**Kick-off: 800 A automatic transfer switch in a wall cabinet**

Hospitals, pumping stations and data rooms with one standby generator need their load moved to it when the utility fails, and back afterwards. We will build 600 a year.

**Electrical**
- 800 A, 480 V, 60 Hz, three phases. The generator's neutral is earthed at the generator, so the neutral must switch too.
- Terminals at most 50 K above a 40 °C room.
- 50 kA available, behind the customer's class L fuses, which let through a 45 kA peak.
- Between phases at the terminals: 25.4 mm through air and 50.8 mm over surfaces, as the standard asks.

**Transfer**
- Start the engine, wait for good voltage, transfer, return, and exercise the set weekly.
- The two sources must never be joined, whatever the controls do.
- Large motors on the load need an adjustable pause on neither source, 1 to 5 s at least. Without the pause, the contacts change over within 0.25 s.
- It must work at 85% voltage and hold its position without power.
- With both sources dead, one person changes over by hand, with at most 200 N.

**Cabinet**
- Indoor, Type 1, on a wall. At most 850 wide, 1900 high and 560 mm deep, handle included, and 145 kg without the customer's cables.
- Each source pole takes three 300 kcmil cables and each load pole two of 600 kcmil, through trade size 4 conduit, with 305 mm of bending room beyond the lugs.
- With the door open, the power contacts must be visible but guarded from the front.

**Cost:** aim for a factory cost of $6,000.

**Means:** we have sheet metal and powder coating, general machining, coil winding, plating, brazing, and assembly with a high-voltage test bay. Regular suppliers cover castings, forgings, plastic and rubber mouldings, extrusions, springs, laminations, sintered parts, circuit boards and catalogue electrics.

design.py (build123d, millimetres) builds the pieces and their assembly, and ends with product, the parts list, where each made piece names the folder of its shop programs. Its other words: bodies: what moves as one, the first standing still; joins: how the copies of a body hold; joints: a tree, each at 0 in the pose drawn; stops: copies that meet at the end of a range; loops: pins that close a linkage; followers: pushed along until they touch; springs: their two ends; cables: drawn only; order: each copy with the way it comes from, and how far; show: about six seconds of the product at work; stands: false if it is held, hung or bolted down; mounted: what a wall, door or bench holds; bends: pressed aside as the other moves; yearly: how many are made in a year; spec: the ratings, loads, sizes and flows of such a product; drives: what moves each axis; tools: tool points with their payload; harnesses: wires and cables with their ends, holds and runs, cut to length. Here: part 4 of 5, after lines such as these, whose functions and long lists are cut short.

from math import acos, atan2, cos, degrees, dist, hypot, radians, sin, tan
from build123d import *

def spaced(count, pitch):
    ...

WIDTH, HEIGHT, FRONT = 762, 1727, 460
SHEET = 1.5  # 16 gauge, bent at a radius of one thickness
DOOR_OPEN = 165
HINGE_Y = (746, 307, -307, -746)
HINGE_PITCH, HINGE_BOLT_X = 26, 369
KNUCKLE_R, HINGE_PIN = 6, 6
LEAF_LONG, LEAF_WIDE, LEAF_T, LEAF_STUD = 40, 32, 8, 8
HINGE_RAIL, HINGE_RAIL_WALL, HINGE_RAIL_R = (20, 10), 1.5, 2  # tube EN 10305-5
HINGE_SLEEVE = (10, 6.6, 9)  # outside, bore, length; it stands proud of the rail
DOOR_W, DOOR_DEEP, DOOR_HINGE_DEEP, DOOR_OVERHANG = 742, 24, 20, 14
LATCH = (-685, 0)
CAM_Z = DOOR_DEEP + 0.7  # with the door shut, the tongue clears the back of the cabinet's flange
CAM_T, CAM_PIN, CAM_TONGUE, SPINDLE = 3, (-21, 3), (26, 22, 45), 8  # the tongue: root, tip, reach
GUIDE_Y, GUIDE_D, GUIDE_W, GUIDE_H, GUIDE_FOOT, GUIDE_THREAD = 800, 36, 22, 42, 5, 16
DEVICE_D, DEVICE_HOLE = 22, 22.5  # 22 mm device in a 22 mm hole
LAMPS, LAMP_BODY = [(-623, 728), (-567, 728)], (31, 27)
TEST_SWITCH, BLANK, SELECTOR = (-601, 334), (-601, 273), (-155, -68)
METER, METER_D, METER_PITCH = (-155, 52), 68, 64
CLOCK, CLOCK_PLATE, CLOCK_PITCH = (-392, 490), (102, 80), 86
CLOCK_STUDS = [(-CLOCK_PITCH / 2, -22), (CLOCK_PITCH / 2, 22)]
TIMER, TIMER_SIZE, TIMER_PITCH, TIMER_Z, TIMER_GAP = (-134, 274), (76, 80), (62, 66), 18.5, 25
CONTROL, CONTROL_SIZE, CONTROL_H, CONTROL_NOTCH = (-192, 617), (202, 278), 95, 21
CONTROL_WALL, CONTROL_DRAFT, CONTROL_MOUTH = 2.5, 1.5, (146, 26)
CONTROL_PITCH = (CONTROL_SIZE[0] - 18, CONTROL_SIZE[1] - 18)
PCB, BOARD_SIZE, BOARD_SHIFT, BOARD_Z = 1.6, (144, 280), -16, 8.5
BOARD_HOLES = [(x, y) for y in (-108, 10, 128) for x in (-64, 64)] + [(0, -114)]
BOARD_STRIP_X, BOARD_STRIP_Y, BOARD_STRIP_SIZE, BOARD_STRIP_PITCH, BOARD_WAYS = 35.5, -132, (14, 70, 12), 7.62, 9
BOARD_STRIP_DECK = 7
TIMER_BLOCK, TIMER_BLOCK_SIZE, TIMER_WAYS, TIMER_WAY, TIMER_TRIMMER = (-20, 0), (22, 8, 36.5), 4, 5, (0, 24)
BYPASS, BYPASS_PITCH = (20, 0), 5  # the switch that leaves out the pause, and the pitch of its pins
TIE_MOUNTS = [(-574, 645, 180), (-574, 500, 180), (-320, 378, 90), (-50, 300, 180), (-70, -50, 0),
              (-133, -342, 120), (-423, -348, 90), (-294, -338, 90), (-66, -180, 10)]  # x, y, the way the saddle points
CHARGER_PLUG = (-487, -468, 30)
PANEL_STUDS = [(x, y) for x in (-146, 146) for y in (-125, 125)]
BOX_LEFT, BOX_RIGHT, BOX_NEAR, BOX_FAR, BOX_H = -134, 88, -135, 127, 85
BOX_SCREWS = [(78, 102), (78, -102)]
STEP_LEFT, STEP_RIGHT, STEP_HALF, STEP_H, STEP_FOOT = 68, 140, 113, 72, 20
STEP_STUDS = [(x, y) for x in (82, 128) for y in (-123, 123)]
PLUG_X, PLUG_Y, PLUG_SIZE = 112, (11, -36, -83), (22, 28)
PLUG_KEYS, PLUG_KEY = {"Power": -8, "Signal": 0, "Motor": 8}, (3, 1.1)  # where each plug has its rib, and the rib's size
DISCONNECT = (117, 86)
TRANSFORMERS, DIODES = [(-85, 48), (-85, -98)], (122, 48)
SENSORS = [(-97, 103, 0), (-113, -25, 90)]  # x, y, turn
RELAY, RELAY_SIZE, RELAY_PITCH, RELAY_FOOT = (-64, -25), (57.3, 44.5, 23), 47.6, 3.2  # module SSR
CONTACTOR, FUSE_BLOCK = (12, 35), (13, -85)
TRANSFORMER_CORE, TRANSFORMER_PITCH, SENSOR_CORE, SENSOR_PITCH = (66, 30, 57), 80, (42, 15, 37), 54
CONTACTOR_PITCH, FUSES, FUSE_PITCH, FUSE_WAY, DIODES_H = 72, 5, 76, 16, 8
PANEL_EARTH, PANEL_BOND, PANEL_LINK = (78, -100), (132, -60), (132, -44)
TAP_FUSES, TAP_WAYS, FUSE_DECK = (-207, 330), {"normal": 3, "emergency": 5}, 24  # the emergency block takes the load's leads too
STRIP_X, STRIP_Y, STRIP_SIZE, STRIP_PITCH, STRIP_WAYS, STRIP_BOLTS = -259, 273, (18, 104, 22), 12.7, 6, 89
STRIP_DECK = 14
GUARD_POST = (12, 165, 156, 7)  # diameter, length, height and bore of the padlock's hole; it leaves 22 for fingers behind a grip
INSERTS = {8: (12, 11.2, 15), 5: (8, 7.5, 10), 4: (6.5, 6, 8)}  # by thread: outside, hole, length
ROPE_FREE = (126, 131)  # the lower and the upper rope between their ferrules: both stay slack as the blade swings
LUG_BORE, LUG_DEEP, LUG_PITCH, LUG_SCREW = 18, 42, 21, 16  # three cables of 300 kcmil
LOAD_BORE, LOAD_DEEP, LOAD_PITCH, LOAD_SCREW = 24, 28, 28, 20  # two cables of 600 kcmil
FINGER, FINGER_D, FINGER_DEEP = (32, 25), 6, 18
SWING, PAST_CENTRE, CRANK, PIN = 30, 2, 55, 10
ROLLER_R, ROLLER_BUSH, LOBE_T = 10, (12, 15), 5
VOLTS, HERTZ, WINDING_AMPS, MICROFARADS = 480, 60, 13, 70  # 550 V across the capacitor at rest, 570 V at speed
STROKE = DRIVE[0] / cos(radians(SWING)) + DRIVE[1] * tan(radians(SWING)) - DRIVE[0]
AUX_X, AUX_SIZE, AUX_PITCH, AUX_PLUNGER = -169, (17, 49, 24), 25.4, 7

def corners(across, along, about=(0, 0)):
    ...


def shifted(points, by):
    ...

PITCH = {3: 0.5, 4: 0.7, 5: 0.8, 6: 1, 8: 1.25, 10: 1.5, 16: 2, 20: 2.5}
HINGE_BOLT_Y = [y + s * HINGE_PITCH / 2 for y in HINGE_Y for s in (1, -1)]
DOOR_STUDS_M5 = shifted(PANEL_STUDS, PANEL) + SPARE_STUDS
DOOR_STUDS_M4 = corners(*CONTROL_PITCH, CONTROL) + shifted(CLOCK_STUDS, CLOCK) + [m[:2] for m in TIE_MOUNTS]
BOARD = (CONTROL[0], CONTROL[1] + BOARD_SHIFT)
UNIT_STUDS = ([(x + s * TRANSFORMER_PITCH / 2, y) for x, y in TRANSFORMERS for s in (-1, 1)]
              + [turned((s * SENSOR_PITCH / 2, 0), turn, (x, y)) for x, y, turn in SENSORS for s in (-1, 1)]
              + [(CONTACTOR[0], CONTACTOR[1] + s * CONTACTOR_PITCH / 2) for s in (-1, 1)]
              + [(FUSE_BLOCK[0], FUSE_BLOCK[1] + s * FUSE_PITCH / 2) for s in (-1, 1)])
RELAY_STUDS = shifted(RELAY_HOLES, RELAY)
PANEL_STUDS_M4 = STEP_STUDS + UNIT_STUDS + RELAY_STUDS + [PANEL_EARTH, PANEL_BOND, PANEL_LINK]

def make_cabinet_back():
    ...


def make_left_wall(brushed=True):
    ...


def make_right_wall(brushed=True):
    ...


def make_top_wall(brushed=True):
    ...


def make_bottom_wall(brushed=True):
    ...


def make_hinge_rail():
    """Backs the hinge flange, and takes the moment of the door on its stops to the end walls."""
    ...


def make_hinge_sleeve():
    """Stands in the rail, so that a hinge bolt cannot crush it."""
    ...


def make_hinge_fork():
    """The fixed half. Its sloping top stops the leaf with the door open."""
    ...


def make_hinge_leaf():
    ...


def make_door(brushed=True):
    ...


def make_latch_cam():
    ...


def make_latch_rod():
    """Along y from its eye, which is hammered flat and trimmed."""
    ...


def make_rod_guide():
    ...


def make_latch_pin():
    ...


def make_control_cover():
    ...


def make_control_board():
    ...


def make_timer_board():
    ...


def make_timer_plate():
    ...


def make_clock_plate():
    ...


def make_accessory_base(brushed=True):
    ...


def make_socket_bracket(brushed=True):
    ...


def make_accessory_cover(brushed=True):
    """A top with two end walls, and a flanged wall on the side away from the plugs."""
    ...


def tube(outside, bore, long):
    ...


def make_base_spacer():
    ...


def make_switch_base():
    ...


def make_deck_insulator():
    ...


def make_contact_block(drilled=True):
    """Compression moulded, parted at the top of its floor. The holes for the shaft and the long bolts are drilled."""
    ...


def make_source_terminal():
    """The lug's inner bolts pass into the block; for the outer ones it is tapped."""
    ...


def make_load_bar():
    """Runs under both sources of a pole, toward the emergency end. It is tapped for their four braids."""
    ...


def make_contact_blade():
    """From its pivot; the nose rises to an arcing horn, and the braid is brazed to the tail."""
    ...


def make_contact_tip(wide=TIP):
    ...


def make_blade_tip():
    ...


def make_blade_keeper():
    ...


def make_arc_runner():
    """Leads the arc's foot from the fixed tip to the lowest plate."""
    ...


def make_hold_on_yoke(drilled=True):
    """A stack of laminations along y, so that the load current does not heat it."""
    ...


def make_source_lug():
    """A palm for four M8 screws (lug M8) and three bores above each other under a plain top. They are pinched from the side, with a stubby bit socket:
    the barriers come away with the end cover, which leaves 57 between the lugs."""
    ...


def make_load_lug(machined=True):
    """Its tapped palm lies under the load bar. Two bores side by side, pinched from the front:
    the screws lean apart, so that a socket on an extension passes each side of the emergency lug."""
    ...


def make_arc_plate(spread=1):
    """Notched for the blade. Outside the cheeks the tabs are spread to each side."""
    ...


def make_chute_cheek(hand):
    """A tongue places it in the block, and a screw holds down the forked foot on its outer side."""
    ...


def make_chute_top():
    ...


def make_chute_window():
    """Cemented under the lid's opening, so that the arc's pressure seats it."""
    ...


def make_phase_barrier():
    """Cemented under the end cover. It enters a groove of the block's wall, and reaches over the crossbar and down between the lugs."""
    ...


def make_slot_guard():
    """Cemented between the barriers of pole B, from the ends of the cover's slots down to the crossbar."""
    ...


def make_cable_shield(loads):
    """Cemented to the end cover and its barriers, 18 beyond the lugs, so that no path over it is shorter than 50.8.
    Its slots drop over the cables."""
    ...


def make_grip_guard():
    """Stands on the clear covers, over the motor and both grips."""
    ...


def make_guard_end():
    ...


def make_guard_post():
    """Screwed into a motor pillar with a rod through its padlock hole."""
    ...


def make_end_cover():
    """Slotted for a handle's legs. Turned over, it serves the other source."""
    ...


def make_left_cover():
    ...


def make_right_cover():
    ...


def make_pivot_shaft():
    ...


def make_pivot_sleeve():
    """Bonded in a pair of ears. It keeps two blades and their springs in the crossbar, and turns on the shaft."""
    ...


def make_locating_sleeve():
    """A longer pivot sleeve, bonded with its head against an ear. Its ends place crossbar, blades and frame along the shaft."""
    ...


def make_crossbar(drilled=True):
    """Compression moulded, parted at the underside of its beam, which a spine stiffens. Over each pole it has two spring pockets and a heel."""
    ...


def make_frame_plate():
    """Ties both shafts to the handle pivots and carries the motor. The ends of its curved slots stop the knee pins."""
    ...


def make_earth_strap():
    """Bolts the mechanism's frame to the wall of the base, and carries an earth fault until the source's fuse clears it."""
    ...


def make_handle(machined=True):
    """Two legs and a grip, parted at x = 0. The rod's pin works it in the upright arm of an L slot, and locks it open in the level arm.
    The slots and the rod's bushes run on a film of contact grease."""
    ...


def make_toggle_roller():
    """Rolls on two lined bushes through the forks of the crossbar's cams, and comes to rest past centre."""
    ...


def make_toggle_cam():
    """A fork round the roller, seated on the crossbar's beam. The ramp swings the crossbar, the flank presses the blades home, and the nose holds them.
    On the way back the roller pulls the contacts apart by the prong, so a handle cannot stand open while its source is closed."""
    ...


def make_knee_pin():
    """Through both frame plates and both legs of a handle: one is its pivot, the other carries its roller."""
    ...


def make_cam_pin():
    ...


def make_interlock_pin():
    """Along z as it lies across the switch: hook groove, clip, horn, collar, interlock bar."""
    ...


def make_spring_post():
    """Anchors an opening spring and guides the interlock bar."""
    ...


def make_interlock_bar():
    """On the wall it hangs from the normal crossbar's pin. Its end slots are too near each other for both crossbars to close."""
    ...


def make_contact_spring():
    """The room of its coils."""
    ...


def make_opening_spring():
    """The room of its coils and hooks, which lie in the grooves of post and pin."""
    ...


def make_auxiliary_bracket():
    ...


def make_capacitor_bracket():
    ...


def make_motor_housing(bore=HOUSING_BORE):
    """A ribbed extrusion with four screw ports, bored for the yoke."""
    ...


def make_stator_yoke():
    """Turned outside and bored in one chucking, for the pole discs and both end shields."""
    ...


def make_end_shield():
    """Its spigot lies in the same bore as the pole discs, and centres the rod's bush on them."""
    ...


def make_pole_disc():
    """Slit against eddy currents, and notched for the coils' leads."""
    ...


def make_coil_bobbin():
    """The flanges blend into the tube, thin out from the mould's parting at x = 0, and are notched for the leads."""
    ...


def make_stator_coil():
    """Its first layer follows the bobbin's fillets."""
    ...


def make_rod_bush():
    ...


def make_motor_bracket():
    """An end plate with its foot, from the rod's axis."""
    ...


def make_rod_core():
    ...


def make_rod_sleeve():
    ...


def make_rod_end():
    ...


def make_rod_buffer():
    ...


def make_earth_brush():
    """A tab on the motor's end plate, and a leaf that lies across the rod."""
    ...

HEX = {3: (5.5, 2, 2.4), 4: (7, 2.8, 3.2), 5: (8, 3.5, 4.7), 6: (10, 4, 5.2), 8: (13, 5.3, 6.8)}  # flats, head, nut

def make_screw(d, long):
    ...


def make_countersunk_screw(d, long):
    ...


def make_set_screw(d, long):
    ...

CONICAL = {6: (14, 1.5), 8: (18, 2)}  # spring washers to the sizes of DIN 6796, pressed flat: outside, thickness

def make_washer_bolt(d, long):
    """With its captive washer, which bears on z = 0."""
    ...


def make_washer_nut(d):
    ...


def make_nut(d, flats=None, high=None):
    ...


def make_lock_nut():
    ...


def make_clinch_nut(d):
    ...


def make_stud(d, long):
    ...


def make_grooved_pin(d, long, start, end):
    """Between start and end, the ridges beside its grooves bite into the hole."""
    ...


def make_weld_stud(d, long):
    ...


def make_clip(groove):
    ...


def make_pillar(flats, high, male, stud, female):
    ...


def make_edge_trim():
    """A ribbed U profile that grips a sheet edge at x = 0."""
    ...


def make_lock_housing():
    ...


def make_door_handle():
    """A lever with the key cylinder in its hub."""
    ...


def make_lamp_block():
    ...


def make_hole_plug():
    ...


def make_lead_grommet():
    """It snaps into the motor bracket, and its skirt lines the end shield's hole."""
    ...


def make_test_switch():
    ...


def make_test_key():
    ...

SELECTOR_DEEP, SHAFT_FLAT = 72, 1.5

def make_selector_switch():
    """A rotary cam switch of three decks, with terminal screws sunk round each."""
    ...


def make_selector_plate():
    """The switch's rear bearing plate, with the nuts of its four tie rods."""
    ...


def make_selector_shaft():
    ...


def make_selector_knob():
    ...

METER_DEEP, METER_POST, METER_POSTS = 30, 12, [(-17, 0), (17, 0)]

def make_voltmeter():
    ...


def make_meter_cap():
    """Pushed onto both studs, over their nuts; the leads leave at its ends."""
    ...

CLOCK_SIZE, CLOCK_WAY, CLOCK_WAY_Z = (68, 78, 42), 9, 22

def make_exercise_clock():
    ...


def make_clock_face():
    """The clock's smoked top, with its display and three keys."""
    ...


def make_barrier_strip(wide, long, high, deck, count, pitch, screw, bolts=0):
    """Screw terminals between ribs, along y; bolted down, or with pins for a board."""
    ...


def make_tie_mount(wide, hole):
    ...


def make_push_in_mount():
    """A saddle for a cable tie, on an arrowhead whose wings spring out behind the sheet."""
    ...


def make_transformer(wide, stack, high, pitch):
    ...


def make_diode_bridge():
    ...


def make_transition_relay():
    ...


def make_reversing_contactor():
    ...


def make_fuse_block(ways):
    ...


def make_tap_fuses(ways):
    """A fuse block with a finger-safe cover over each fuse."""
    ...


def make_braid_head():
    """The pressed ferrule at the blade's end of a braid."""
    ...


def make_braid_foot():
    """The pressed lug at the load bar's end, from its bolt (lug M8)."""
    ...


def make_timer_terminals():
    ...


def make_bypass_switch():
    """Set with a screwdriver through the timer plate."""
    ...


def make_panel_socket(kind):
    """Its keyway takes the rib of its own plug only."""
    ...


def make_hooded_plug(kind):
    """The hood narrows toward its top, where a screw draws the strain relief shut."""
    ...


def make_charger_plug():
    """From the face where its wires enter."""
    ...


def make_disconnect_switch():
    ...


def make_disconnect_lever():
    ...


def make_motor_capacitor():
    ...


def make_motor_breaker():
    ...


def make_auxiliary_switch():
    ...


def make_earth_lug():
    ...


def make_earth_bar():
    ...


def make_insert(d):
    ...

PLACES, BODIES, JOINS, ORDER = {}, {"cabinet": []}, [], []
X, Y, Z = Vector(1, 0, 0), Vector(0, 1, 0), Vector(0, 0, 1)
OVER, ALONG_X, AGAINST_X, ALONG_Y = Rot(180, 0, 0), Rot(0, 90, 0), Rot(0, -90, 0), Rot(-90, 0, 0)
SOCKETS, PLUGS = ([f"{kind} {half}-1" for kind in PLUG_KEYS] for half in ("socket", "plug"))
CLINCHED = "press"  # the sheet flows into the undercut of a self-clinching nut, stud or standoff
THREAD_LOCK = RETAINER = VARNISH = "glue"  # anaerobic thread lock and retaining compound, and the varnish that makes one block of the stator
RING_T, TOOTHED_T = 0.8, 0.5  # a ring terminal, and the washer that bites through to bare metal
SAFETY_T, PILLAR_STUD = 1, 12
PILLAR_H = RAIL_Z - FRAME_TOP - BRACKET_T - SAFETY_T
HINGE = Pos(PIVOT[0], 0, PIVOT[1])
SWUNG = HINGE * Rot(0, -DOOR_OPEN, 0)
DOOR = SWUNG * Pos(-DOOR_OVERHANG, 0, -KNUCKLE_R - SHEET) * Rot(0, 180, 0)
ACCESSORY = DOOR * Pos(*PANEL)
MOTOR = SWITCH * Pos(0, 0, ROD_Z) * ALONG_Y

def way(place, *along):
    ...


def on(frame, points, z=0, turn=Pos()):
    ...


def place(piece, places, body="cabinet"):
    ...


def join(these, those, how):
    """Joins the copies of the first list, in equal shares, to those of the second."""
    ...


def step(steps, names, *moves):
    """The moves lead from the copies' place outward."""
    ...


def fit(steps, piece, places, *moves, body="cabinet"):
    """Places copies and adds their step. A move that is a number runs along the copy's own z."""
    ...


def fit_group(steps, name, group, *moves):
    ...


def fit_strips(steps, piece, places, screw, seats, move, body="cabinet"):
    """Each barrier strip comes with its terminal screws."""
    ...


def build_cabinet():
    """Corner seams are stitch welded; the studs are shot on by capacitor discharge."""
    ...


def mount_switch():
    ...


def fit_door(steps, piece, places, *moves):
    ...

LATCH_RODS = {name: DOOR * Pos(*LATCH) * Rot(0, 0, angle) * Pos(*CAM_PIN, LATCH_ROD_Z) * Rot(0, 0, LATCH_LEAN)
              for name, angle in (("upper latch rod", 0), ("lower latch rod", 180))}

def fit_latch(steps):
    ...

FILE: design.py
def build_accessory_panel():
    steps, top = [], ACCESSORY * Pos(0, 0, STEP_H)
    base = fit_door(steps, "Accessory base", ACCESSORY)
    join(fit_door(steps, "Stud M4x10", on(ACCESSORY, PANEL_STUDS_M4), -20), base, CLINCHED)
    join(fit_door(steps, "Stud M5x18", on(ACCESSORY, [DIODES]), -30), base, CLINCHED)
    for piece, z in (("Toothed washer M4", 0), ("Nut M4", TOOTHED_T + RING_T)):
        fit_door(steps, piece, on(ACCESSORY, [PANEL_EARTH, PANEL_BOND, PANEL_LINK], SHEET + z), 20)
    fit_door(steps, "Control transformer", on(ACCESSORY, TRANSFORMERS, SHEET), 40)
    fit_door(steps, "Sensing transformer", [ACCESSORY * Pos(x, y, SHEET) * Rot(0, 0, turn) for x, y, turn in SENSORS], 80)
    fit_door(steps, "Transition relay", on(ACCESSORY, [RELAY], SHEET), 80)
    fit_door(steps, "Nut M4", on(ACCESSORY, RELAY_STUDS, SHEET + RELAY_FOOT), 80)
    for piece, z in (("Diode bridge", SHEET), ("Nut M5", SHEET + DIODES_H)):
        fit_door(steps, piece, on(ACCESSORY, [DIODES], z), 80)
    fit_door(steps, "Reversing contactor", on(ACCESSORY, [CONTACTOR], SHEET), 80)
    fit_door(steps, "Fuse block", on(ACCESSORY, [FUSE_BLOCK], SHEET), 80)
    group = []
    bracket = fit_door(group, "Socket bracket", ACCESSORY)
    join(fit_door(group, "Clinch nut M4", on(top, BOX_SCREWS, -SHEET, OVER), 80), bracket, CLINCHED)
    for kind, y in zip(PLUG_KEYS, PLUG_Y):
        join(fit_door(group, f"{kind} socket", top * Pos(PLUG_X, y), 40), bracket, "snap")
    toggle = top * Pos(*DISCONNECT, -SHEET)
    lever = place("Disconnect lever", toggle * Pos(0, 0, 10) * Rot(0, 15, 0), "disconnect")
    step(group, place("Disconnect switch", toggle, "door") + lever, way(top) * -15, way(top, -4, 0, -15), way(top) * -80)
    fit_door(group, "Bush nut M12", top * Pos(*DISCONNECT), 12, way(top, 6, 0, 24))
    fit_group(steps, "socket bracket", group, way(top) * 80)
    fit_door(steps, "Nut M4", on(ACCESSORY, STEP_STUDS + UNIT_STUDS, 2 * SHEET), 110)
    return steps


def fit_controls(steps, door):
    out = way(DOOR)
    join(fit_door(steps, "Lamp block", on(DOOR, LAMPS), -60) + fit_door(steps, "Hole plug", on(DOOR, [BLANK]), 60), door, "snap")
    test, selector, meter = on(DOOR, [TEST_SWITCH, SELECTOR, METER])
    step(steps, place("Test switch", test, "door") + place("Test key", test, "test key"), out * 80)
    shaft = place("Selector shaft", selector * OVER, "selector")
    step(steps, place("Selector switch", selector, "door") + place("Selector plate", selector * Pos(0, 0, SELECTOR_DEEP), "door") + shaft, out * 80)
    fit_door(steps, "Panel nut M22", on(DOOR, [TEST_SWITCH, SELECTOR], -SHEET, OVER), 50)
    join(fit(steps, "Selector knob", selector * Pos(0, 0, -9), -40, body="selector"), shaft, "press")
    fit_door(steps, "Voltmeter", meter, -80)
    fit_door(steps, "Nut M3", on(meter, corners(METER_PITCH, METER_PITCH)), 100)
    fit_door(steps, "Nut M4", on(meter, METER_POSTS, METER_DEEP + RING_T), 100)

    clock = DOOR * Pos(*CLOCK)
    fit_door(steps, "Clock plate", clock, 100)
    case = clock * Pos(0, 0, SHEET)
    step(steps, place("Exercise clock", case, "door") + place("Clock face", case * Pos(0, 0, CLOCK_SIZE[2]), "door"), out * 100)
    fit_door(steps, "Nut M4", on(clock, CLOCK_STUDS, 2 * SHEET), 100)

    group, timer, posts = [], DOOR * Pos(*TIMER, TIMER_Z), corners(*TIMER_PITCH)
    card = fit_door(group, "Timer board", timer)
    join(fit_door(group, "Timer terminals", timer * Pos(*TIMER_BLOCK, PCB), 20), card, "solder")
    join(fit_door(group, "Bypass switch", timer * Pos(*BYPASS, PCB), 20), card, "solder")
    fit_group(steps, "timer board", group, out * 100)
    fit_door(steps, "Timer pillar", on(timer, posts, PCB), 100)
    fit_door(steps, "Timer plate", timer * Pos(0, 0, PCB + TIMER_GAP), 100)
    for piece, z in (("Toothed washer M3", 0), ("Screw M3x8", TOOTHED_T)):
        fit_door(steps, piece, on(timer, posts, PCB + TIMER_GAP + SHEET + z), 100)

    group, frame = [], DOOR * Pos(*BOARD, BOARD_Z)
    board = fit_door(group, "Control board", frame)
    strips = on(frame, [(s * BOARD_STRIP_X, BOARD_STRIP_Y) for s in (-1, 1)], PCB, Rot(0, 0, -90))
    seats = [Pos(0, y, BOARD_STRIP_DECK + RING_T) for y in spaced(BOARD_WAYS, BOARD_STRIP_PITCH)]
    join(fit_strips(group, "Board terminal strip", strips, "Board terminal screw", seats, 20, "door"), board, "solder")
    fit_group(steps, "control board", group, out * 100)
    fit_door(steps, "Screw M3x8", on(frame, BOARD_HOLES, PCB), 100)
    fit_door(steps, "Control cover", DOOR * Pos(*CONTROL), 110)
    fit_door(steps, "Tie mount", [DOOR * Pos(x, y) * Rot(0, 0, angle) for x, y, angle in TIE_MOUNTS], 110)
    fit_door(steps, "Nut M4", on(DOOR, corners(*CONTROL_PITCH, CONTROL) + TIE_MOUNTS, CONTROL_WALL), 110)

    fit_group(steps, "accessory panel", build_accessory_panel(), out * 110)
    fit_door(steps, "Charger plug", DOOR * Pos(*CHARGER_PLUG), 100)
    join(fit_door(steps, "Meter cap", meter, 100), ["Voltmeter-1"], "press")
    fit_door(steps, "Cover spacer", on(ACCESSORY, BOX_SCREWS, STEP_H), 60)
    fit_door(steps, "Accessory cover", ACCESSORY, 120)
    earth = ACCESSORY * Pos(*PANEL_STUDS[1], 2 * SHEET)  # this stud of the door takes an earth wire, on a masked spot
    fit_door(steps, "Toothed washer M5", earth, 110)
    fit_door(steps, "Nut M5", [earth * Pos(0, 0, TOOTHED_T + RING_T)] + on(ACCESSORY, PANEL_STUDS[:1], 2 * SHEET) + on(ACCESSORY, PANEL_STUDS[2:], SHEET), 110)
    fit_door(steps, "Screw M4x20", on(ACCESSORY, BOX_SCREWS, BOX_H), 60)


def hang_door():
    steps = []
    door = fit_door(steps, "Door", DOOR)
    for piece, points in (("Stud M6x16", [(LATCH[0], s * GUIDE_Y) for s in (1, -1)]), ("Stud M5x18", DOOR_STUDS_M5), ("Stud M4x10", DOOR_STUDS_M4),
                          ("Standoff M3x10", shifted(BOARD_HOLES, BOARD)), ("Standoff M3x20", corners(*TIMER_PITCH, TIMER))):
        join(fit_door(steps, piece, on(DOOR, points, -SHEET), -30), door, CLINCHED)
    leaves = fit_door(steps, "Hinge leaf", on(SWUNG, [(0, y) for y in HINGE_Y]), 30)
    join(fit_door(steps, "Hinge stud", on(SWUNG, [(LEAF_STUD, y) for y in HINGE_BOLT_Y], LEAF_T - KNUCKLE_R), 40), leaves, THREAD_LOCK)
    studs = [(-DOOR_OVERHANG - LEAF_STUD, y) for y in HINGE_BOLT_Y]
    fit_door(steps, "Toothed washer M6", on(DOOR, studs[-1:]), 40)  # the lowest stud takes the bond wire, on a masked spot
    fit_door(steps, "Wide washer M6", on(DOOR, studs[:-1]) + on(DOOR, studs[-1:], TOOTHED_T), 40)
    fit_door(steps, "Nut M6", on(DOOR, studs[:-1], 1.6) + on(DOOR, studs[-1:], TOOTHED_T + 1.6 + RING_T), 40)
    fit_latch(steps)
    fit_controls(steps, door)
    forks = fit(ORDER, "Hinge fork", on(HINGE, [(0, y) for y in HINGE_Y]), 30)
    seats = on(Pos(), [(-HINGE_BOLT_X, y) for y in HINGE_BOLT_Y], FRONT - SHEET - HINGE_RAIL_WALL - HINGE_SLEEVE[2])
    for piece, turn in (("Hinge sleeve", Pos()), ("Bolt M6x25", OVER)):
        fit(ORDER, piece, [seat * turn for seat in seats], Z * -35, X * 80, Z * 120)
    fit_group(ORDER, "door", steps, way(DOOR) * 100)
    for fork, y in zip(forks, HINGE_Y):
        join(fit(ORDER, "Hinge pin", HINGE * Pos(0, y - 30, 0) * ALONG_Y, 66, -X * 45, Z * -60, -X * 700), [fork], "press")
    for kind, y in zip(PLUG_KEYS, PLUG_Y):
        fit_door(ORDER, f"{kind} plug", ACCESSORY * Pos(PLUG_X, y, STEP_H), 200)
    join(PLUGS, SOCKETS, "snap")


build_cabinet()
mount_switch()
hang_door()


def copies(name, piece):
    return [at * piece for at in PLACES[name]]


if __name__ == "__main__":
    assembly = Compound(children=[
        *copies("Cabinet back", make_cabinet_back()),  # Cabinet back
        *copies("Left wall", make_left_wall()),  # Left wall
        *copies("Right wall", make_right_wall()),  # Right wall
        *copies("Top wall", make_top_wall()),  # Top wall
        *copies("Bottom wall", make_bottom_wall()),  # Bottom wall
        *copies("Hinge rail", make_hinge_rail()),  # Hinge rail
        *copies("Hinge sleeve", make_hinge_sleeve()),  # Hinge sleeve
        *copies("Hinge fork", make_hinge_fork()),  # Hinge fork
        *copies("Hinge leaf", make_hinge_leaf()),  # Hinge leaf
        *copies("Door", make_door()),  # Door
        *copies("Latch cam", make_latch_cam()),  # Latch cam
        *copies("Latch rod", make_latch_rod()),  # Latch rod
        *copies("Latch pin", make_latch_pin()),  # Latch pin
        *copies("Rod guide", make_rod_guide()),  # Rod guide
        *copies("Control cover", make_control_cover()),  # Control cover
        *copies("Control board", make_control_board()),  # Control board
        *copies("Timer board", make_timer_board()),  # Timer board
        *copies("Timer plate", make_timer_plate()),  # Timer plate
        *copies("Clock plate", make_clock_plate()),  # Clock plate
        *copies("Accessory base", make_accessory_base()),  # Accessory base
        *copies("Socket bracket", make_socket_bracket()),  # Socket bracket
        *copies("Accessory cover", make_accessory_cover()),  # Accessory cover
        *copies("Base spacer", make_base_spacer()),  # Base spacer
        *copies("Switch base", make_switch_base()),  # Switch base
        *copies("Deck insulator", make_deck_insulator()),  # Deck insulator
        *copies("Contact block", make_contact_block()),  # Contact block
        *copies("Source terminal", make_source_terminal()),  # Source terminal
        *copies("Load bar", make_load_bar()),  # Load bar
        *copies("Contact blade", make_contact_blade()),  # Contact blade
        *copies("Contact tip", make_contact_tip()),  # Contact tip
        *copies("Blade tip", make_blade_tip()),  # Blade tip
        *copies("Blade keeper", make_blade_keeper()),  # Blade keeper
        *copies("Arc runner", make_arc_runner()),  # Arc runner
        *copies("Hold-on yoke", make_hold_on_yoke()),  # Hold-on yoke
        *copies("Source lug", make_source_lug()),  # Source lug
        *copies("Load lug", make_load_lug()),  # Load lug
        *copies("Arc plate", make_arc_plate()),  # Arc plate
        *copies("Left chute cheek", make_chute_cheek(-1)),  # Left chute cheek
        *copies("Right chute cheek", make_chute_cheek(1)),  # Right chute cheek
        *copies("Chute top", make_chute_top()),  # Chute top
        *copies("Chute window", make_chute_window()),  # Chute window
        *copies("Phase barrier", make_phase_barrier()),  # Phase barrier
        *copies("Slot guard", make_slot_guard()),  # Slot guard
        *copies("Normal cable shield", make_cable_shield(False)),  # Normal cable shield
        *copies("Emergency cable shield", make_cable_shield(True)),  # Emergency cable shield
        *copies("Grip guard", make_grip_guard()),  # Grip guard
        *copies("Guard end", make_guard_end()),  # Guard end
        *copies("Guard post", make_guard_post()),  # Guard post
        *copies("Guard nut", make_nut(12, 24, 10)),  # Guard nut
        *copies("End cover", make_end_cover()),  # End cover
        *copies("Left cover", make_left_cover()),  # Left cover
        *copies("Right cover", make_right_cover()),  # Right cover
        *copies("Pivot shaft", make_pivot_shaft()),  # Pivot shaft
        *copies("Pivot sleeve", make_pivot_sleeve()),  # Pivot sleeve
        *copies("Locating sleeve", make_locating_sleeve()),  # Locating sleeve
        *copies("Crossbar", make_crossbar()),  # Crossbar
        *copies("Frame plate", make_frame_plate()),  # Frame plate
        *copies("Earth strap", make_earth_strap()),  # Earth strap
        *copies("Handle", make_handle()),  # Handle
        *copies("Toggle roller", make_toggle_roller()),  # Toggle roller
        *copies("Toggle cam", make_toggle_cam()),  # Toggle cam
        *copies("Knee pin", make_knee_pin()),  # Knee pin
        *copies("Cam pin", make_cam_pin()),  # Cam pin
        *copies("Interlock pin", make_interlock_pin()),  # Interlock pin
        *copies("Interlock bar", make_interlock_bar()),  # Interlock bar
        *copies("Spring post", make_spring_post()),  # Spring post
        *copies("Contact spring", make_contact_spring()),  # Contact spring
        *copies("Opening spring", make_opening_spring()),  # Opening spring
        *copies("Auxiliary bracket", make_auxiliary_bracket()),  # Auxiliary bracket
        *copies("Capacitor bracket", make_capacitor_bracket()),  # Capacitor bracket
        *copies("Motor housing", make_motor_housing()),  # Motor housing
        *copies("Stator yoke", make_stator_yoke()),  # Stator yoke
        *copies("End shield", make_end_shield()),  # End shield
        *copies("Pole disc", make_pole_disc()),  # Pole disc
        *copies("Coil bobbin", make_coil_bobbin()),  # Coil bobbin
        *copies("Stator coil", make_stator_coil()),  # Stator coil
        *copies("Rod bush", make_rod_bush()),  # Rod bush
        *copies("Motor bracket", make_motor_bracket()),  # Motor bracket
        *copies("Rod core", make_rod_core()),  # Rod core
        *copies("Rod sleeve", make_rod_sleeve()),  # Rod sleeve
        *copies("Rod end", make_rod_end()),  # Rod end
        *copies("Rod buffer", make_rod_buffer()),  # Rod buffer
        *copies("Earth brush", make_earth_brush()),  # Earth brush
        *copies("Edge trim", make_edge_trim()),  # Edge trim
        *copies("Lock housing", make_lock_housing()),  # Lock housing
        *copies("Door handle", make_door_handle()),  # Door handle
        *copies("Panel nut M22", make_nut(DEVICE_D, 27, 5)),  # Panel nut M22
        *copies("Lamp block", make_lamp_block()),  # Lamp block
        *copies("Hole plug", make_hole_plug()),  # Hole plug

        *copies("Test switch", make_test_switch()),  # Test switch
        *copies("Test key", make_test_key()),  # Test key
        *copies("Selector switch", make_selector_switch()),  # Selector switch
        *copies("Selector plate", make_selector_plate()),  # Selector plate
        *copies("Selector shaft", make_selector_shaft()),  # Selector shaft
        *copies("Selector knob", make_selector_knob()),  # Selector knob
        *copies("Voltmeter", make_voltmeter()),  # Voltmeter
        *copies("Meter cap", make_meter_cap()),  # Meter cap
        *copies("Exercise clock", make_exercise_clock()),  # Exercise clock
        *copies("Clock face", make_clock_face()),  # Clock face
        *copies("Board terminal strip", make_barrier_strip(*BOARD_STRIP_SIZE, BOARD_STRIP_DECK, BOARD_WAYS, BOARD_STRIP_PITCH, 3)),  # Board terminal strip
        *copies("Board terminal screw", make_screw(3, 5)),  # Board terminal screw
        *copies("Terminal strip", make_barrier_strip(*STRIP_SIZE, STRIP_DECK, STRIP_WAYS, STRIP_PITCH, 4, STRIP_BOLTS)),  # Terminal strip
        *copies("Terminal screw", make_screw(4, 7)),  # Terminal screw
        *copies("Tie mount", make_tie_mount(11, 4.5)),  # Tie mount
        *copies("Control transformer", make_transformer(*TRANSFORMER_CORE, TRANSFORMER_PITCH)),  # Control transformer
        *copies("Sensing transformer", make_transformer(*SENSOR_CORE, SENSOR_PITCH)),  # Sensing transformer
        *copies("Diode bridge", make_diode_bridge()),  # Diode bridge
        *copies("Transition relay", make_transition_relay()),  # Transition relay
        *copies("Reversing contactor", make_reversing_contactor()),  # Reversing contactor
        *copies("Fuse block", make_fuse_block(FUSES)),  # Fuse block
        *copies("Normal tap fuses", make_tap_fuses(TAP_WAYS["normal"])),  # Normal tap fuses
        *copies("Emergency tap fuses", make_tap_fuses(TAP_WAYS["emergency"])),  # Emergency tap fuses
        *copies("Braid head", make_braid_head()),  # Braid head
        *copies("Braid foot", make_braid_foot()),  # Braid foot
        *copies("Timer terminals", make_timer_terminals()),  # Timer terminals
        *copies("Bypass switch", make_bypass_switch()),  # Bypass switch
        *copies("Power socket", make_panel_socket("Power")),  # Power socket
        *copies("Signal socket", make_panel_socket("Signal")),  # Signal socket
        *copies("Motor socket", make_panel_socket("Motor")),  # Motor socket
        *copies("Power plug", make_hooded_plug("Power")),  # Power plug
        *copies("Signal plug", make_hooded_plug("Signal")),  # Signal plug
        *copies("Motor plug", make_hooded_plug("Motor")),  # Motor plug
        *copies("Charger plug", make_charger_plug()),  # Charger plug
        *copies("Disconnect switch", make_disconnect_switch()),  # Disconnect switch
        *copies("Disconnect lever", make_disconnect_lever()),  # Disconnect lever
        *copies("Bush nut M12", make_nut(12, 15, 2.5)),  # Bush nut M12
        *copies("Motor capacitor", make_motor_capacitor()),  # Motor capacitor
        *copies("Motor breaker", make_motor_breaker()),  # Motor breaker
        *copies("Auxiliary switch", make_auxiliary_switch()),  # Auxiliary switch
        *copies("Auxiliary plunger", make_stud(AUX_PLUNGER, 15)),  # Auxiliary plunger
        *copies("Earth lug", make_earth_lug()),  # Earth lug
        *copies("Earth bar", make_earth_bar()),  # Earth bar
        *copies("Motor pillar", make_pillar(11, PILLAR_H, 6, PILLAR_STUD, 5)),  # Motor pillar
        *copies("Timer pillar", make_pillar(5.5, TIMER_GAP, 3, 8, 3)),  # Timer pillar
        *copies("Cover spacer", tube(8, 4.3, BOX_H - SHEET - STEP_H)),  # Cover spacer
        *copies("Threaded insert", make_insert(8)),  # Threaded insert
        *copies("Yoke insert", make_insert(5)),  # Yoke insert
        *copies("Chute insert", make_insert(4)),  # Chute insert
        *copies("Roller bush", tube(ROLLER_BUSH[0] + 0.04, PIN, ROLLER_BUSH[1])),  # Roller bush
        *copies("Countersunk screw M5x20", make_countersunk_screw(5, 20)),  # Countersunk screw M5x20
        *copies("Safety washer M6", tube(10, 6.4, SAFETY_T)),  # Safety washer M6
        *copies("Push-in tie mount", make_push_in_mount()),  # Push-in tie mount
        *copies("Wall tie mount", make_tie_mount(16, 7.5)),  # Wall tie mount
        *copies("Weld stud", make_weld_stud(8, 25)),  # Weld stud
        *copies("Weld stud M6", make_weld_stud(6, 12)),  # Weld stud M6
        *copies("Washer nut M8", make_washer_nut(8)),  # Washer nut M8
        *copies("Toothed washer M3", tube(6, 3.2, TOOTHED_T)),  # Toothed washer M3
        *copies("Toothed washer M4", tube(8, 4.3, TOOTHED_T)),  # Toothed washer M4
        *copies("Toothed washer M5", tube(10, 5.3, TOOTHED_T)),  # Toothed washer M5
        *copies("Toothed washer M6", tube(11, 6.4, TOOTHED_T)),  # Toothed washer M6
        *copies("Lead grommet", make_lead_grommet()),  # Lead grommet
        *copies("Wide washer M6", tube(18, 6.4, 1.6)),  # Wide washer M6
        *copies("Hinge pin", make_grooved_pin(HINGE_PIN, 60, 51, 59)),  # Hinge pin
        *copies("Auxiliary finger", make_grooved_pin(FINGER_D, 60, 2, 15)),  # Auxiliary finger
        *copies("Drive pin", make_grooved_pin(PIN, 60, 20, 40)),  # Drive pin
        *copies("Hinge stud", make_set_screw(6, 20)),  # Hinge stud
        *copies("Lug screw", make_set_screw(LUG_SCREW, 16)),  # Lug screw
        *copies("Load lug screw", make_set_screw(LOAD_SCREW, 20)),  # Load lug screw
        *copies("Lock nut M8", make_lock_nut()),  # Lock nut M8
        *copies("Standoff M3x10", tube(4.2, 3, 10)),  # Standoff M3x10
        *copies("Standoff M3x20", tube(4.2, 3, 20)),  # Standoff M3x20
        *copies("Bolt M6x12", make_washer_bolt(6, 12)),  # Bolt M6x12
        *copies("Bolt M6x25", make_washer_bolt(6, 25)),  # Bolt M6x25
        *copies("Bolt M6x70", make_washer_bolt(6, 70)),  # Bolt M6x70
        *copies("Bolt M8x20", make_washer_bolt(8, 20)),  # Bolt M8x20
        *copies("Bolt M8x25", make_washer_bolt(8, 25)),  # Bolt M8x25
        *copies("Bolt M8x40", make_washer_bolt(8, 40)),  # Bolt M8x40
        *copies("Screw M3x8", make_screw(3, 8)),  # Screw M3x8
        *copies("Screw M3x25", make_screw(3, 25)),  # Screw M3x25
        *copies("Screw M4x6", make_screw(4, 6)),  # Screw M4x6
        *copies("Screw M4x12", make_screw(4, 12)),  # Screw M4x12
        *copies("Screw M4x20", make_screw(4, 20)),  # Screw M4x20
        *copies("Screw M5x12", make_screw(5, 12)),  # Screw M5x12
        *copies("Stud M4x10", make_stud(4, 10)),  # Stud M4x10
        *copies("Stud M5x8", make_stud(5, 8)),  # Stud M5x8
        *copies("Stud M5x18", make_stud(5, 18)),  # Stud M5x18
        *copies("Stud M6x16", make_stud(6, 16)),  # Stud M6x16
        *copies("Nut M3", make_nut(3)),  # Nut M3
        *copies("Nut M4", make_nut(4)),  # Nut M4
        *copies("Nut M5", make_nut(5)),  # Nut M5
        *copies("Nut M6", make_nut(6)),  # Nut M6
        *copies("Nut M8", make_nut(8)),  # Nut M8
        *copies("Clinch nut M4", make_clinch_nut(4)),  # Clinch nut M4
        *copies("Clinch nut M5", make_clinch_nut(5)),  # Clinch nut M5
        *copies("Clinch nut M6", make_clinch_nut(6)),  # Clinch nut M6
        *copies("Clip 4", make_clip(4)),  # Clip 4
        *copies("Clip 8", make_clip(8)),  # Clip 8
        *copies("Clip 10", make_clip(10)),  # Clip 10
    ])


# ================================================================ The product
GREEN, ZINC, PLATED = "#12a48e paint", "zinc steel", "silver"
STEEL_SHEET, MILD_STEEL, TURNED_STEEL, COPPER = "steel DC01", "mild steel S235", "free-cutting steel 11SMnPb30", "copper ETP"
LOADED_STEEL = "structural steel S355"
LOCK = "key-locking quarter-turn lever handle with detents, 8 mm spindle"
KEY_SWITCH = "three-position key switch 22 mm, 24 V 5 A"
CAM_SWITCH = "four-position rotary voltmeter switch 600 V 10 A with finger-safe terminals"
TOGGLE = "toggle switch 600 V 15 A"
TIME_SWITCH = "seven-day time switch 24 V 2 W"
SNAP_SWITCH = "overtravel plunger snap switch 480 V 15 A, pretravel 0.4, travel 5.5"
BOARD_STRIP = "board barrier strip 9-way 7.62 pitch 300 V 10 A"
BARRIER_STRIP = "barrier terminal strip 6-way 12.7 pitch 600 V 20 A"
BRAID = f"flexible copper connector, two braided ropes of 70 mm2, {ROPE_FREE[0]} and {ROPE_FREE[1]} long between pressed ends, in left and right hand"


def made(folder, material, finish, **more):
    return {"folder": folder, "material": material, "finish": finish, **more}


def thread(d, pitch, start, end, at=(0, 0), male=False):
    return {"male": male, "d": d, "pitch": pitch, "from": [*at, start], "to": [*at, end]}


def unit(name, finish, material, grams, *threads):
    return {"bought": name, "finish": finish, "material": material, "grams": grams, **({"threads": list(threads)} if threads else {})}


def terminals(d, deck, count, pitch):
    return [thread(d, PITCH[d], deck, deck - 2 * d, (0, y)) for y in spaced(count, pitch)]


def washer_bolt(d, long, grams):
    return unit(f"hexagon bolt M{d}x{long} 8.8 with captive conical spring washer", ZINC, "steel", grams, thread(d, PITCH[d], 0, CONICAL[d][1] - long, male=True))


def washer_nut(d, grams):
    t = CONICAL[d][1]
    return unit(f"hexagon nut M{d} with captive conical spring washer", ZINC, "steel", grams, thread(d, PITCH[d], t, t + HEX[d][2]))


def insert(d, pitch, grams):
    outside, _, long = INSERTS[d]
    return unit(f"self-tapping threaded insert M{d}, {outside} x {long}", ZINC, "steel", grams, thread(outside, -pitch, 0, -long, male=True), thread(d, PITCH[d], 0, -long))


PIECES = {
    "Cabinet back": made("cabinet_back", STEEL_SHEET, GREEN),
    "Left wall": made("left_wall", STEEL_SHEET, GREEN),
    "Right wall": made("right_wall", STEEL_SHEET, GREEN),
    "Top wall": made("top_wall", STEEL_SHEET, GREEN),
    "Bottom wall": made("bottom_wall", STEEL_SHEET, GREEN),
    "Hinge rail": made("hinge_rail", MILD_STEEL, GREEN),
    "Hinge sleeve": made("hinge_sleeve", TURNED_STEEL, ZINC),
    "Hinge fork": made("hinge_fork", "aluminium 6061-T6", "aluminium"),
    "Hinge leaf": made("hinge_leaf", "aluminium 6061-T6", "aluminium"),
    "Door": made("door", STEEL_SHEET, GREEN),
    "Latch cam": made("latch_cam", LOADED_STEEL, ZINC),
    "Latch rod": made("latch_rod", MILD_STEEL, ZINC),
    "Latch pin": made("latch_pin", TURNED_STEEL, ZINC),
    "Rod guide": made("rod_guide", "acetal (POM)", "black plastic"),
    "Control cover": made("control_cover", "ABS V0", "black plastic"),
    "Control board": made("control_board", "FR4", "green plastic"),
    "Timer board": made("timer_board", "FR4", "green plastic"),
    "Timer plate": made("timer_plate", STEEL_SHEET, "black paint"),
    "Clock plate": made("clock_plate", STEEL_SHEET, ZINC),
    "Accessory base": made("accessory_base", STEEL_SHEET, "black paint"),
    "Socket bracket": made("socket_bracket", STEEL_SHEET, "black paint"),
    "Accessory cover": made("accessory_cover", STEEL_SHEET, "black paint"),
    "Base spacer": made("base_spacer", TURNED_STEEL, ZINC),
    "Switch base": made("switch_base", STEEL_SHEET, ZINC),
    "Deck insulator": made("deck_insulator", "vulcanised fibre", "#2b2830 plastic"),
    "Contact block": made("contact_block", "BMC", "dark grey plastic"),
    "Source terminal": made("source_terminal", COPPER, PLATED),
    "Load bar": made("load_bar", COPPER, PLATED),
    "Contact blade": made("contact_blade", COPPER, PLATED),
    "Contact tip": made("contact_tip", "silver contact AgSnO2", PLATED),
    "Blade tip": made("blade_tip", "silver contact AgSnO2", PLATED),
    "Blade keeper": made("blade_keeper", MILD_STEEL, PLATED),
    "Arc runner": made("arc_runner", STEEL_SHEET, ZINC),
    "Hold-on yoke": made("hold_on_yoke", "electrical steel M400-50A", "black plastic"),  # steel in an insulating coat of epoxy
    "Source lug": made("source_lug", "aluminium 6061-T6", "aluminium"),
    "Load lug": made("load_lug", "aluminium 6061-T6", "aluminium"),
    "Arc plate": made("arc_plate", STEEL_SHEET, ZINC, set=True),
    "Left chute cheek": made("left_chute_cheek", "BMC", "dark grey plastic"),
    "Right chute cheek": made("right_chute_cheek", "BMC", "dark grey plastic"),
    "Chute top": made("chute_top", "GPO-3 laminate", "#dcc3a6 plastic"),
    "Chute window": made("chute_window", "PC V0", "clear"),
    "Phase barrier": made("phase_barrier", "PC V0", "clear"),
    "Slot guard": made("slot_guard", "PC V0", "clear"),
    "Normal cable shield": made("normal_cable_shield", "PC V0", "clear"),
    "Emergency cable shield": made("emergency_cable_shield", "PC V0", "clear"),
    "Grip guard": made("grip_guard", "PC V0", "clear"),
    "Guard end": made("guard_end", "PC V0", "clear"),
    "Guard post": unit("locking stud 12 x 165 with M5 and M12 ends, drilled 7 for a padlock", ZINC, "steel", 144,
                       thread(5, 0.8, 0, -12, male=True), thread(12, 1.75, 125, GUARD_POST[1], male=True)),
    "Guard nut": unit("hand nut M12, 24 across, with a brass insert", "black plastic", "PA6", 12, thread(12, 1.75, 0, 10)),
    "End cover": made("end_cover", "PC V0", "clear"),
    "Left cover": made("left_cover", "PC V0", "clear"),
    "Right cover": made("right_cover", "PC V0", "clear"),
    "Pivot shaft": made("pivot_shaft", "pultruded GRP", "#c9c58f plastic"),
    "Pivot sleeve": made("pivot_sleeve", "G10 laminate", "#c9c58f plastic"),
    "Locating sleeve": made("locating_sleeve", "G10 laminate", "#c9c58f plastic"),
    "Crossbar": made("crossbar", "BMC", "dark grey plastic"),
    "Frame plate": made("frame_plate", LOADED_STEEL, ZINC),
    "Earth strap": made("earth_strap", COPPER, "tin"),
    "Handle": made("handle", "SMC", "black plastic"),
    "Toggle roller": made("toggle_roller", "steel C45", "blackened steel"),
    "Toggle cam": made("toggle_cam", "nitriding steel 31CrMoV9", "blackened steel"),
    "Knee pin": made("knee_pin", "alloy steel 42CrMo4", ZINC),
    "Cam pin": made("cam_pin", "steel C45", ZINC),
    "Interlock pin": made("interlock_pin", "steel C45", ZINC),
    "Interlock bar": made("interlock_bar", MILD_STEEL, ZINC),
    "Spring post": made("spring_post", TURNED_STEEL, ZINC),
    "Contact spring": made("contact_spring", "spring steel", "steel"),
    "Opening spring": made("opening_spring", "spring steel", "steel"),
    "Auxiliary bracket": made("auxiliary_bracket", STEEL_SHEET, ZINC),
    "Capacitor bracket": made("capacitor_bracket", STEEL_SHEET, ZINC),
    "Motor housing": made("motor_housing", "aluminium 6063-T6", "black paint"),
    "Stator yoke": made("stator_yoke", MILD_STEEL, "steel"),
    "End shield": made("end_shield", "aluminium 6061-T6", "aluminium"),
    "Pole disc": made("pole_disc", MILD_STEEL, "steel"),
    "Coil bobbin": made("coil_bobbin", "PBT-GF30 V0", "black plastic"),
    "Stator coil": made("stator_coil", "copper winding", "copper"),
    "Rod bush": made("rod_bush", "bronze CuSn12", "bronze"),
    "Motor bracket": made("motor_bracket", MILD_STEEL, "blackened steel"),
    "Rod core": made("rod_core", MILD_STEEL, "steel"),
    "Rod sleeve": made("rod_sleeve", COPPER, "copper"),
    "Rod end": made("rod_end", TURNED_STEEL, "blackened steel"),
    "Rod buffer": made("rod_buffer", "rubber PU", "black rubber"),  # 90 Shore A
    "Earth brush": made("earth_brush", "phosphor bronze", "bronze", flexible=True),
    "Edge trim": {**unit("clip-on edge trim for sheet of 1 to 2 mm, 360 long", "black plastic", "PVC", 18), "flexible": True},
    "Lock housing": unit(LOCK, "chrome", "zinc", 90, thread(DEVICE_D, 1.5, -SHEET, 20, male=True)),
    "Door handle": unit(LOCK, "chrome", "zinc", 190, thread(6, 1, CAM_Z + CAM_T - 0.2, CAM_Z + CAM_T - 14)),
    "Panel nut M22": unit("panel nut M22x1.5", "chrome", "brass", 10, thread(DEVICE_D, 1.5, 0, 5)),
    "Lamp block": unit("snap-in twin indicator lamp 24 V 1 W", "light grey plastic", "PC", 18),
    "Hole plug": unit("snap-in hole plug 22.5", "black plastic", "PA6", 2),
    "Test switch": unit(KEY_SWITCH, "light grey plastic", "PA6", 60, thread(DEVICE_D, 1.5, 0, -8, male=True)),
    "Test key": unit(KEY_SWITCH, "chrome", "brass", 15),
    "Selector switch": unit(CAM_SWITCH, "black plastic", "bakelite", 195, thread(DEVICE_D, 1.5, 0, -8, male=True)),
    "Selector plate": unit(CAM_SWITCH, ZINC, "steel", 35),
    "Selector shaft": unit(CAM_SWITCH, "steel", "steel", 5),
    "Selector knob": unit("push-on pointer knob for a 6 mm shaft with a flat", "black plastic", "ABS", 12),
    "Voltmeter": unit("panel voltmeter 0-600 V AC", "white plastic", "ABS", 160, *[thread(3, 0.5, -SHEET, 5.5, p, True) for p in corners(METER_PITCH, METER_PITCH)],
                      *[thread(4, 0.7, METER_DEEP, METER_DEEP + METER_POST, p, True) for p in METER_POSTS]),
    "Meter cap": unit("push-on insulating cap for the voltmeter's two M4 studs", "black plastic", "PA6", 8),
    "Exercise clock": unit(TIME_SWITCH, "light grey plastic", "ABS", 135),
    "Clock face": unit(TIME_SWITCH, "#4b5063 plastic", "PC", 35),
    "Board terminal strip": unit(BOARD_STRIP, "black plastic", "PBT-GF30", 20, *terminals(3, BOARD_STRIP_DECK, BOARD_WAYS, BOARD_STRIP_PITCH)),
    "Board terminal screw": unit(BOARD_STRIP, ZINC, "steel", 0.5, thread(3, PITCH[3], 0, -5, male=True)),
    "Terminal strip": unit(BARRIER_STRIP, "black plastic", "bakelite", 50, *terminals(4, STRIP_DECK, STRIP_WAYS, STRIP_PITCH)),
    "Terminal screw": unit(BARRIER_STRIP, ZINC, "steel", 1.5, thread(4, PITCH[4], 0, -7, male=True)),
    "Tie mount": unit("screw-on cable tie mount", "white plastic", "PA6", 1),
    "Control transformer": unit("control transformer EI 66, 480 V to 24 V, 40 VA", "dark grey paint", "steel", 800),
    "Sensing transformer": unit("short-circuit-proof transformer EI 42, 480 V to 24 V, 3 VA", "dark grey paint", "steel", 190),
    "Diode bridge": unit("bridge rectifier GBPC1506 with tabs, 600 V 15 A", "black plastic", "epoxy", 15),
    "Transition relay": unit("solid-state relay with tabs, 600 V 50 A, input 4 to 32 V DC 12 mA, off within half a cycle", "black plastic", "PBT-GF30", 85),
    "Reversing contactor": unit("interlocked reversing contactor 600 V 12 A AC-3, coils 24 V 3 W, drop-out 35 to 65 ms on a diode", "grey plastic", "PA6", 390),
    "Fuse block": unit("five-pole fuse block with 10x38 time-lag fuses 600 V 0.25 A", "black plastic", "bakelite", 150),
    "Normal tap fuses": unit("three-pole finger-safe fuse block with class CC time-lag fuses 600 V 6 A, 200 kA", "black plastic", "bakelite", 100),
    "Emergency tap fuses": unit("five-pole finger-safe fuse block with class CC time-lag fuses 600 V 6 A, 200 kA", "black plastic", "bakelite", 165),
    "Braid head": unit(BRAID, "copper", "copper", 24),
    "Braid foot": unit(BRAID, PLATED, "copper", 49),
    "Timer terminals": unit("raised terminal block 4-way with solder pins 300 V 10 A", "black plastic", "PA6", 10),
    "Bypass switch": unit("two-position screwdriver-set switch with solder pins, 24 V 0.1 A", "black plastic", "PA6", 1),
    "Power socket": unit("snap-in panel socket 12-way 600 V 15 A, key A", "black plastic", "PA6", 16),
    "Signal socket": unit("snap-in panel socket 12-way 600 V 15 A, key B", "white plastic", "PA6", 16),
    "Motor socket": unit("snap-in panel socket 12-way 600 V 15 A, key C", "black plastic", "PA6", 16),
    "Power plug": unit("latching plug 12-way 600 V 15 A with strain relief hood, key A", "#e6e2cc plastic", "PA6", 25),
    "Signal plug": unit("latching plug 12-way 600 V 15 A with strain relief hood, key B", "#e6e2cc plastic", "PA6", 25),
    "Motor plug": unit("latching plug 12-way 600 V 15 A with strain relief hood, key C", "#e6e2cc plastic", "PA6", 25),
    "Charger plug": unit("free-hanging latching plug 4-way 600 V 15 A", "white plastic", "PA6", 7),
    "Disconnect switch": unit(TOGGLE, "chrome", "brass", 30, thread(12, 1, 0, 11, male=True)),
    "Disconnect lever": unit(TOGGLE, "chrome", "brass", 4),
    "Bush nut M12": unit("switch bush nut M12x1", "chrome", "brass", 2, thread(12, 1, 0, 2.5)),
    "Motor capacitor": unit(f"motor capacitor {MICROFARADS} uF 660 V AC short duty with M8 stud and end cap", "aluminium", "aluminium", 380, thread(8, 1.25, 0, -12, male=True)),
    "Motor breaker": unit("push-to-reset thermal breaker 480 V 3 A", "black plastic", "bakelite", 30, thread(12, 1, 0, 11, male=True)),
    "Auxiliary switch": unit(SNAP_SWITCH, "black plastic", "bakelite", 28),
    "Auxiliary plunger": unit(SNAP_SWITCH, "steel", "steel", 3),
    "Earth lug": unit("mechanical earth lug 1/0 AWG for an M8 stud", "blackened steel", "copper", 60),
    "Earth bar": unit("tinned earth bar, nine ways for 1/0 AWG, for two M8 studs", "aluminium", "aluminium", 130),
    "Motor pillar": unit(f"hexagon pillar {PILLAR_H:g} long, M6 male, M5 female", ZINC, "steel", 17, thread(6, 1, 0, -PILLAR_STUD, male=True), thread(5, 0.8, PILLAR_H, PILLAR_H - 10)),
    "Timer pillar": unit("hexagon pillar M3x25, male and female", ZINC, "brass", 5, thread(3, 0.5, 0, -8, male=True), thread(3, 0.5, TIMER_GAP, TIMER_GAP - 10)),
    "Cover spacer": unit("spacer 8 x 4.3 x 11.5", ZINC, "steel", 3),
    "Threaded insert": insert(8, 1.5, 7),
    "Yoke insert": insert(5, 1, 2),
    "Chute insert": insert(4, 0.75, 1),
    "Roller bush": unit("wrapped plain bearing bush ISO 3547, 10 x 12 x 15, lined with PTFE", "bronze", "bronze", 4),
    "Countersunk screw M5x20": {"bought": "ISO10642 M5x20"},
    "Safety washer M6": unit("serrated conical lock washer VS 6, 10 x 6.4 x 1", ZINC, "spring steel", 0.4),
    "Push-in tie mount": unit("snap-in cable tie mount with arrowhead, for a hole of 6", "white plastic", "PA6", 1),
    "Wall tie mount": unit("heavy screw-on cable tie mount for an M6 stud", "white plastic", "PA6", 2),
    "Weld stud": unit("weld stud ISO 13918 M8x25", "steel", "steel", 10, thread(8, 1.25, 2, 25, male=True)),
    "Weld stud M6": unit("weld stud ISO 13918 M6x12", "steel", "steel", 3, thread(6, 1, 1.5, 12, male=True)),
    "Washer nut M8": washer_nut(8, 8),
    "Toothed washer M3": unit("toothed lock washer DIN 6798 M3", ZINC, "steel", 0.1),
    "Toothed washer M4": unit("toothed earthing lock washer DIN 6798 M4", ZINC, "steel", 0.2),
    "Toothed washer M5": unit("toothed earthing lock washer DIN 6798 M5", ZINC, "steel", 0.3),
    "Toothed washer M6": unit("toothed earthing lock washer DIN 6798 M6", ZINC, "steel", 0.3),
    "Lead grommet": unit("snap-in cable grommet for a hole of 13, bore 10.5", "black plastic", "PA6", 0.5),
    "Wide washer M6": unit("wide washer ISO 7093 M6", ZINC, "steel", 3),
    "Hinge pin": unit("grooved hinge pin 6x60, grooved at one end", ZINC, "steel", 13),
    "Auxiliary finger": unit("grooved pin 6x60, grooved over a quarter at one end", "steel", "steel", 13),
    "Drive pin": unit("centre-grooved pin ISO 8742 10x60", "steel", "steel", 37),
    "Hinge stud": {"bought": "ISO4026 M6x20"},
    "Lug screw": {"bought": "ISO4026 M16x16"},
    "Load lug screw": {"bought": "ISO4026 M20x20"},
    "Lock nut M8": {"bought": "ISO7040 M8"},
    "Standoff M3x10": {"bought": "STANDOFF M3x10"},
    "Standoff M3x20": {"bought": "STANDOFF M3x20"},
    "Bolt M6x12": washer_bolt(6, 12, 6),
    "Bolt M6x25": washer_bolt(6, 25, 9),
    "Bolt M6x70": washer_bolt(6, 70, 17),
    "Bolt M8x20": washer_bolt(8, 20, 15),
    "Bolt M8x25": washer_bolt(8, 25, 17),
    "Bolt M8x40": washer_bolt(8, 40, 22),
    "Screw M3x8": {"bought": "ISO7045 M3x8"},
    "Screw M3x25": {"bought": "ISO7045 M3x25"},
    "Screw M4x6": {"bought": "ISO7045 M4x6"},
    "Screw M4x12": {"bought": "ISO7045 M4x12"},
    "Screw M4x20": {"bought": "ISO7045 M4x20"},
    "Screw M5x12": {"bought": "ISO7045 M5x12"},
    "Stud M4x10": {"bought": "STUD M4x10"},
    "Stud M5x8": {"bought": "STUD M5x8"},
    "Stud M5x18": {"bought": "STUD M5x18"},
    "Stud M6x16": {"bought": "STUD M6x16"},
    "Nut M3": {"bought": "ISO4032 M3"},
    "Nut M4": {"bought": "ISO4032 M4"},
    "Nut M5": {"bought": "ISO4032 M5"},
    "Nut M6": {"bought": "ISO4032 M6"},
    "Nut M8": {"bought": "ISO4032 M8"},
    "Clinch nut M4": {"bought": "CLINCH M4"},
    "Clinch nut M5": {"bought": "CLINCH M5"},
    "Clinch nut M6": {"bought": "CLINCH M6"},
    "Clip 4": {"bought": "DIN6799 4"},
    "Clip 8": {"bought": "DIN6799 8"},
    "Clip 10": {"bought": "DIN6799 10"},
}


def joint(name, parent, at, axis, span, kind="hinge", **more):
    """Each joint is named for the body that it moves."""
    return {"name": name, "type": kind, "on": parent, "moves": name, "at": at.position, "axis": axis, **({"range": span} if span else {}), **more}


JOINTS = [
    joint("door", "cabinet", HINGE, Y, [0, DOOR_OPEN]),  # from open to shut
    joint("latch", "door", DOOR * Pos(*LATCH), -way(DOOR), [0, 90], holds_by=["Lock housing-1", "Door handle-1"]),
    joint("test key", "door", DOOR * Pos(*TEST_SWITCH), way(DOOR), [-45, 45], holds_by=["Test switch-1", "Test key-1"]),
    joint("selector", "door", DOOR * Pos(*SELECTOR), way(DOOR), None, holds_by=["Selector switch-1", "Selector shaft-1"]),
    joint("disconnect", "door", PLACES["Disconnect lever"][0], Y, [-30, 0], holds_by=["Disconnect switch-1", "Disconnect lever-1"]),
    joint("rod", "cabinet", MOTOR, Y, [-STROKE, STROKE], "slide"),
    *[joint(name, "latch", at, way(DOOR), None) for name, at in LATCH_RODS.items()],
]
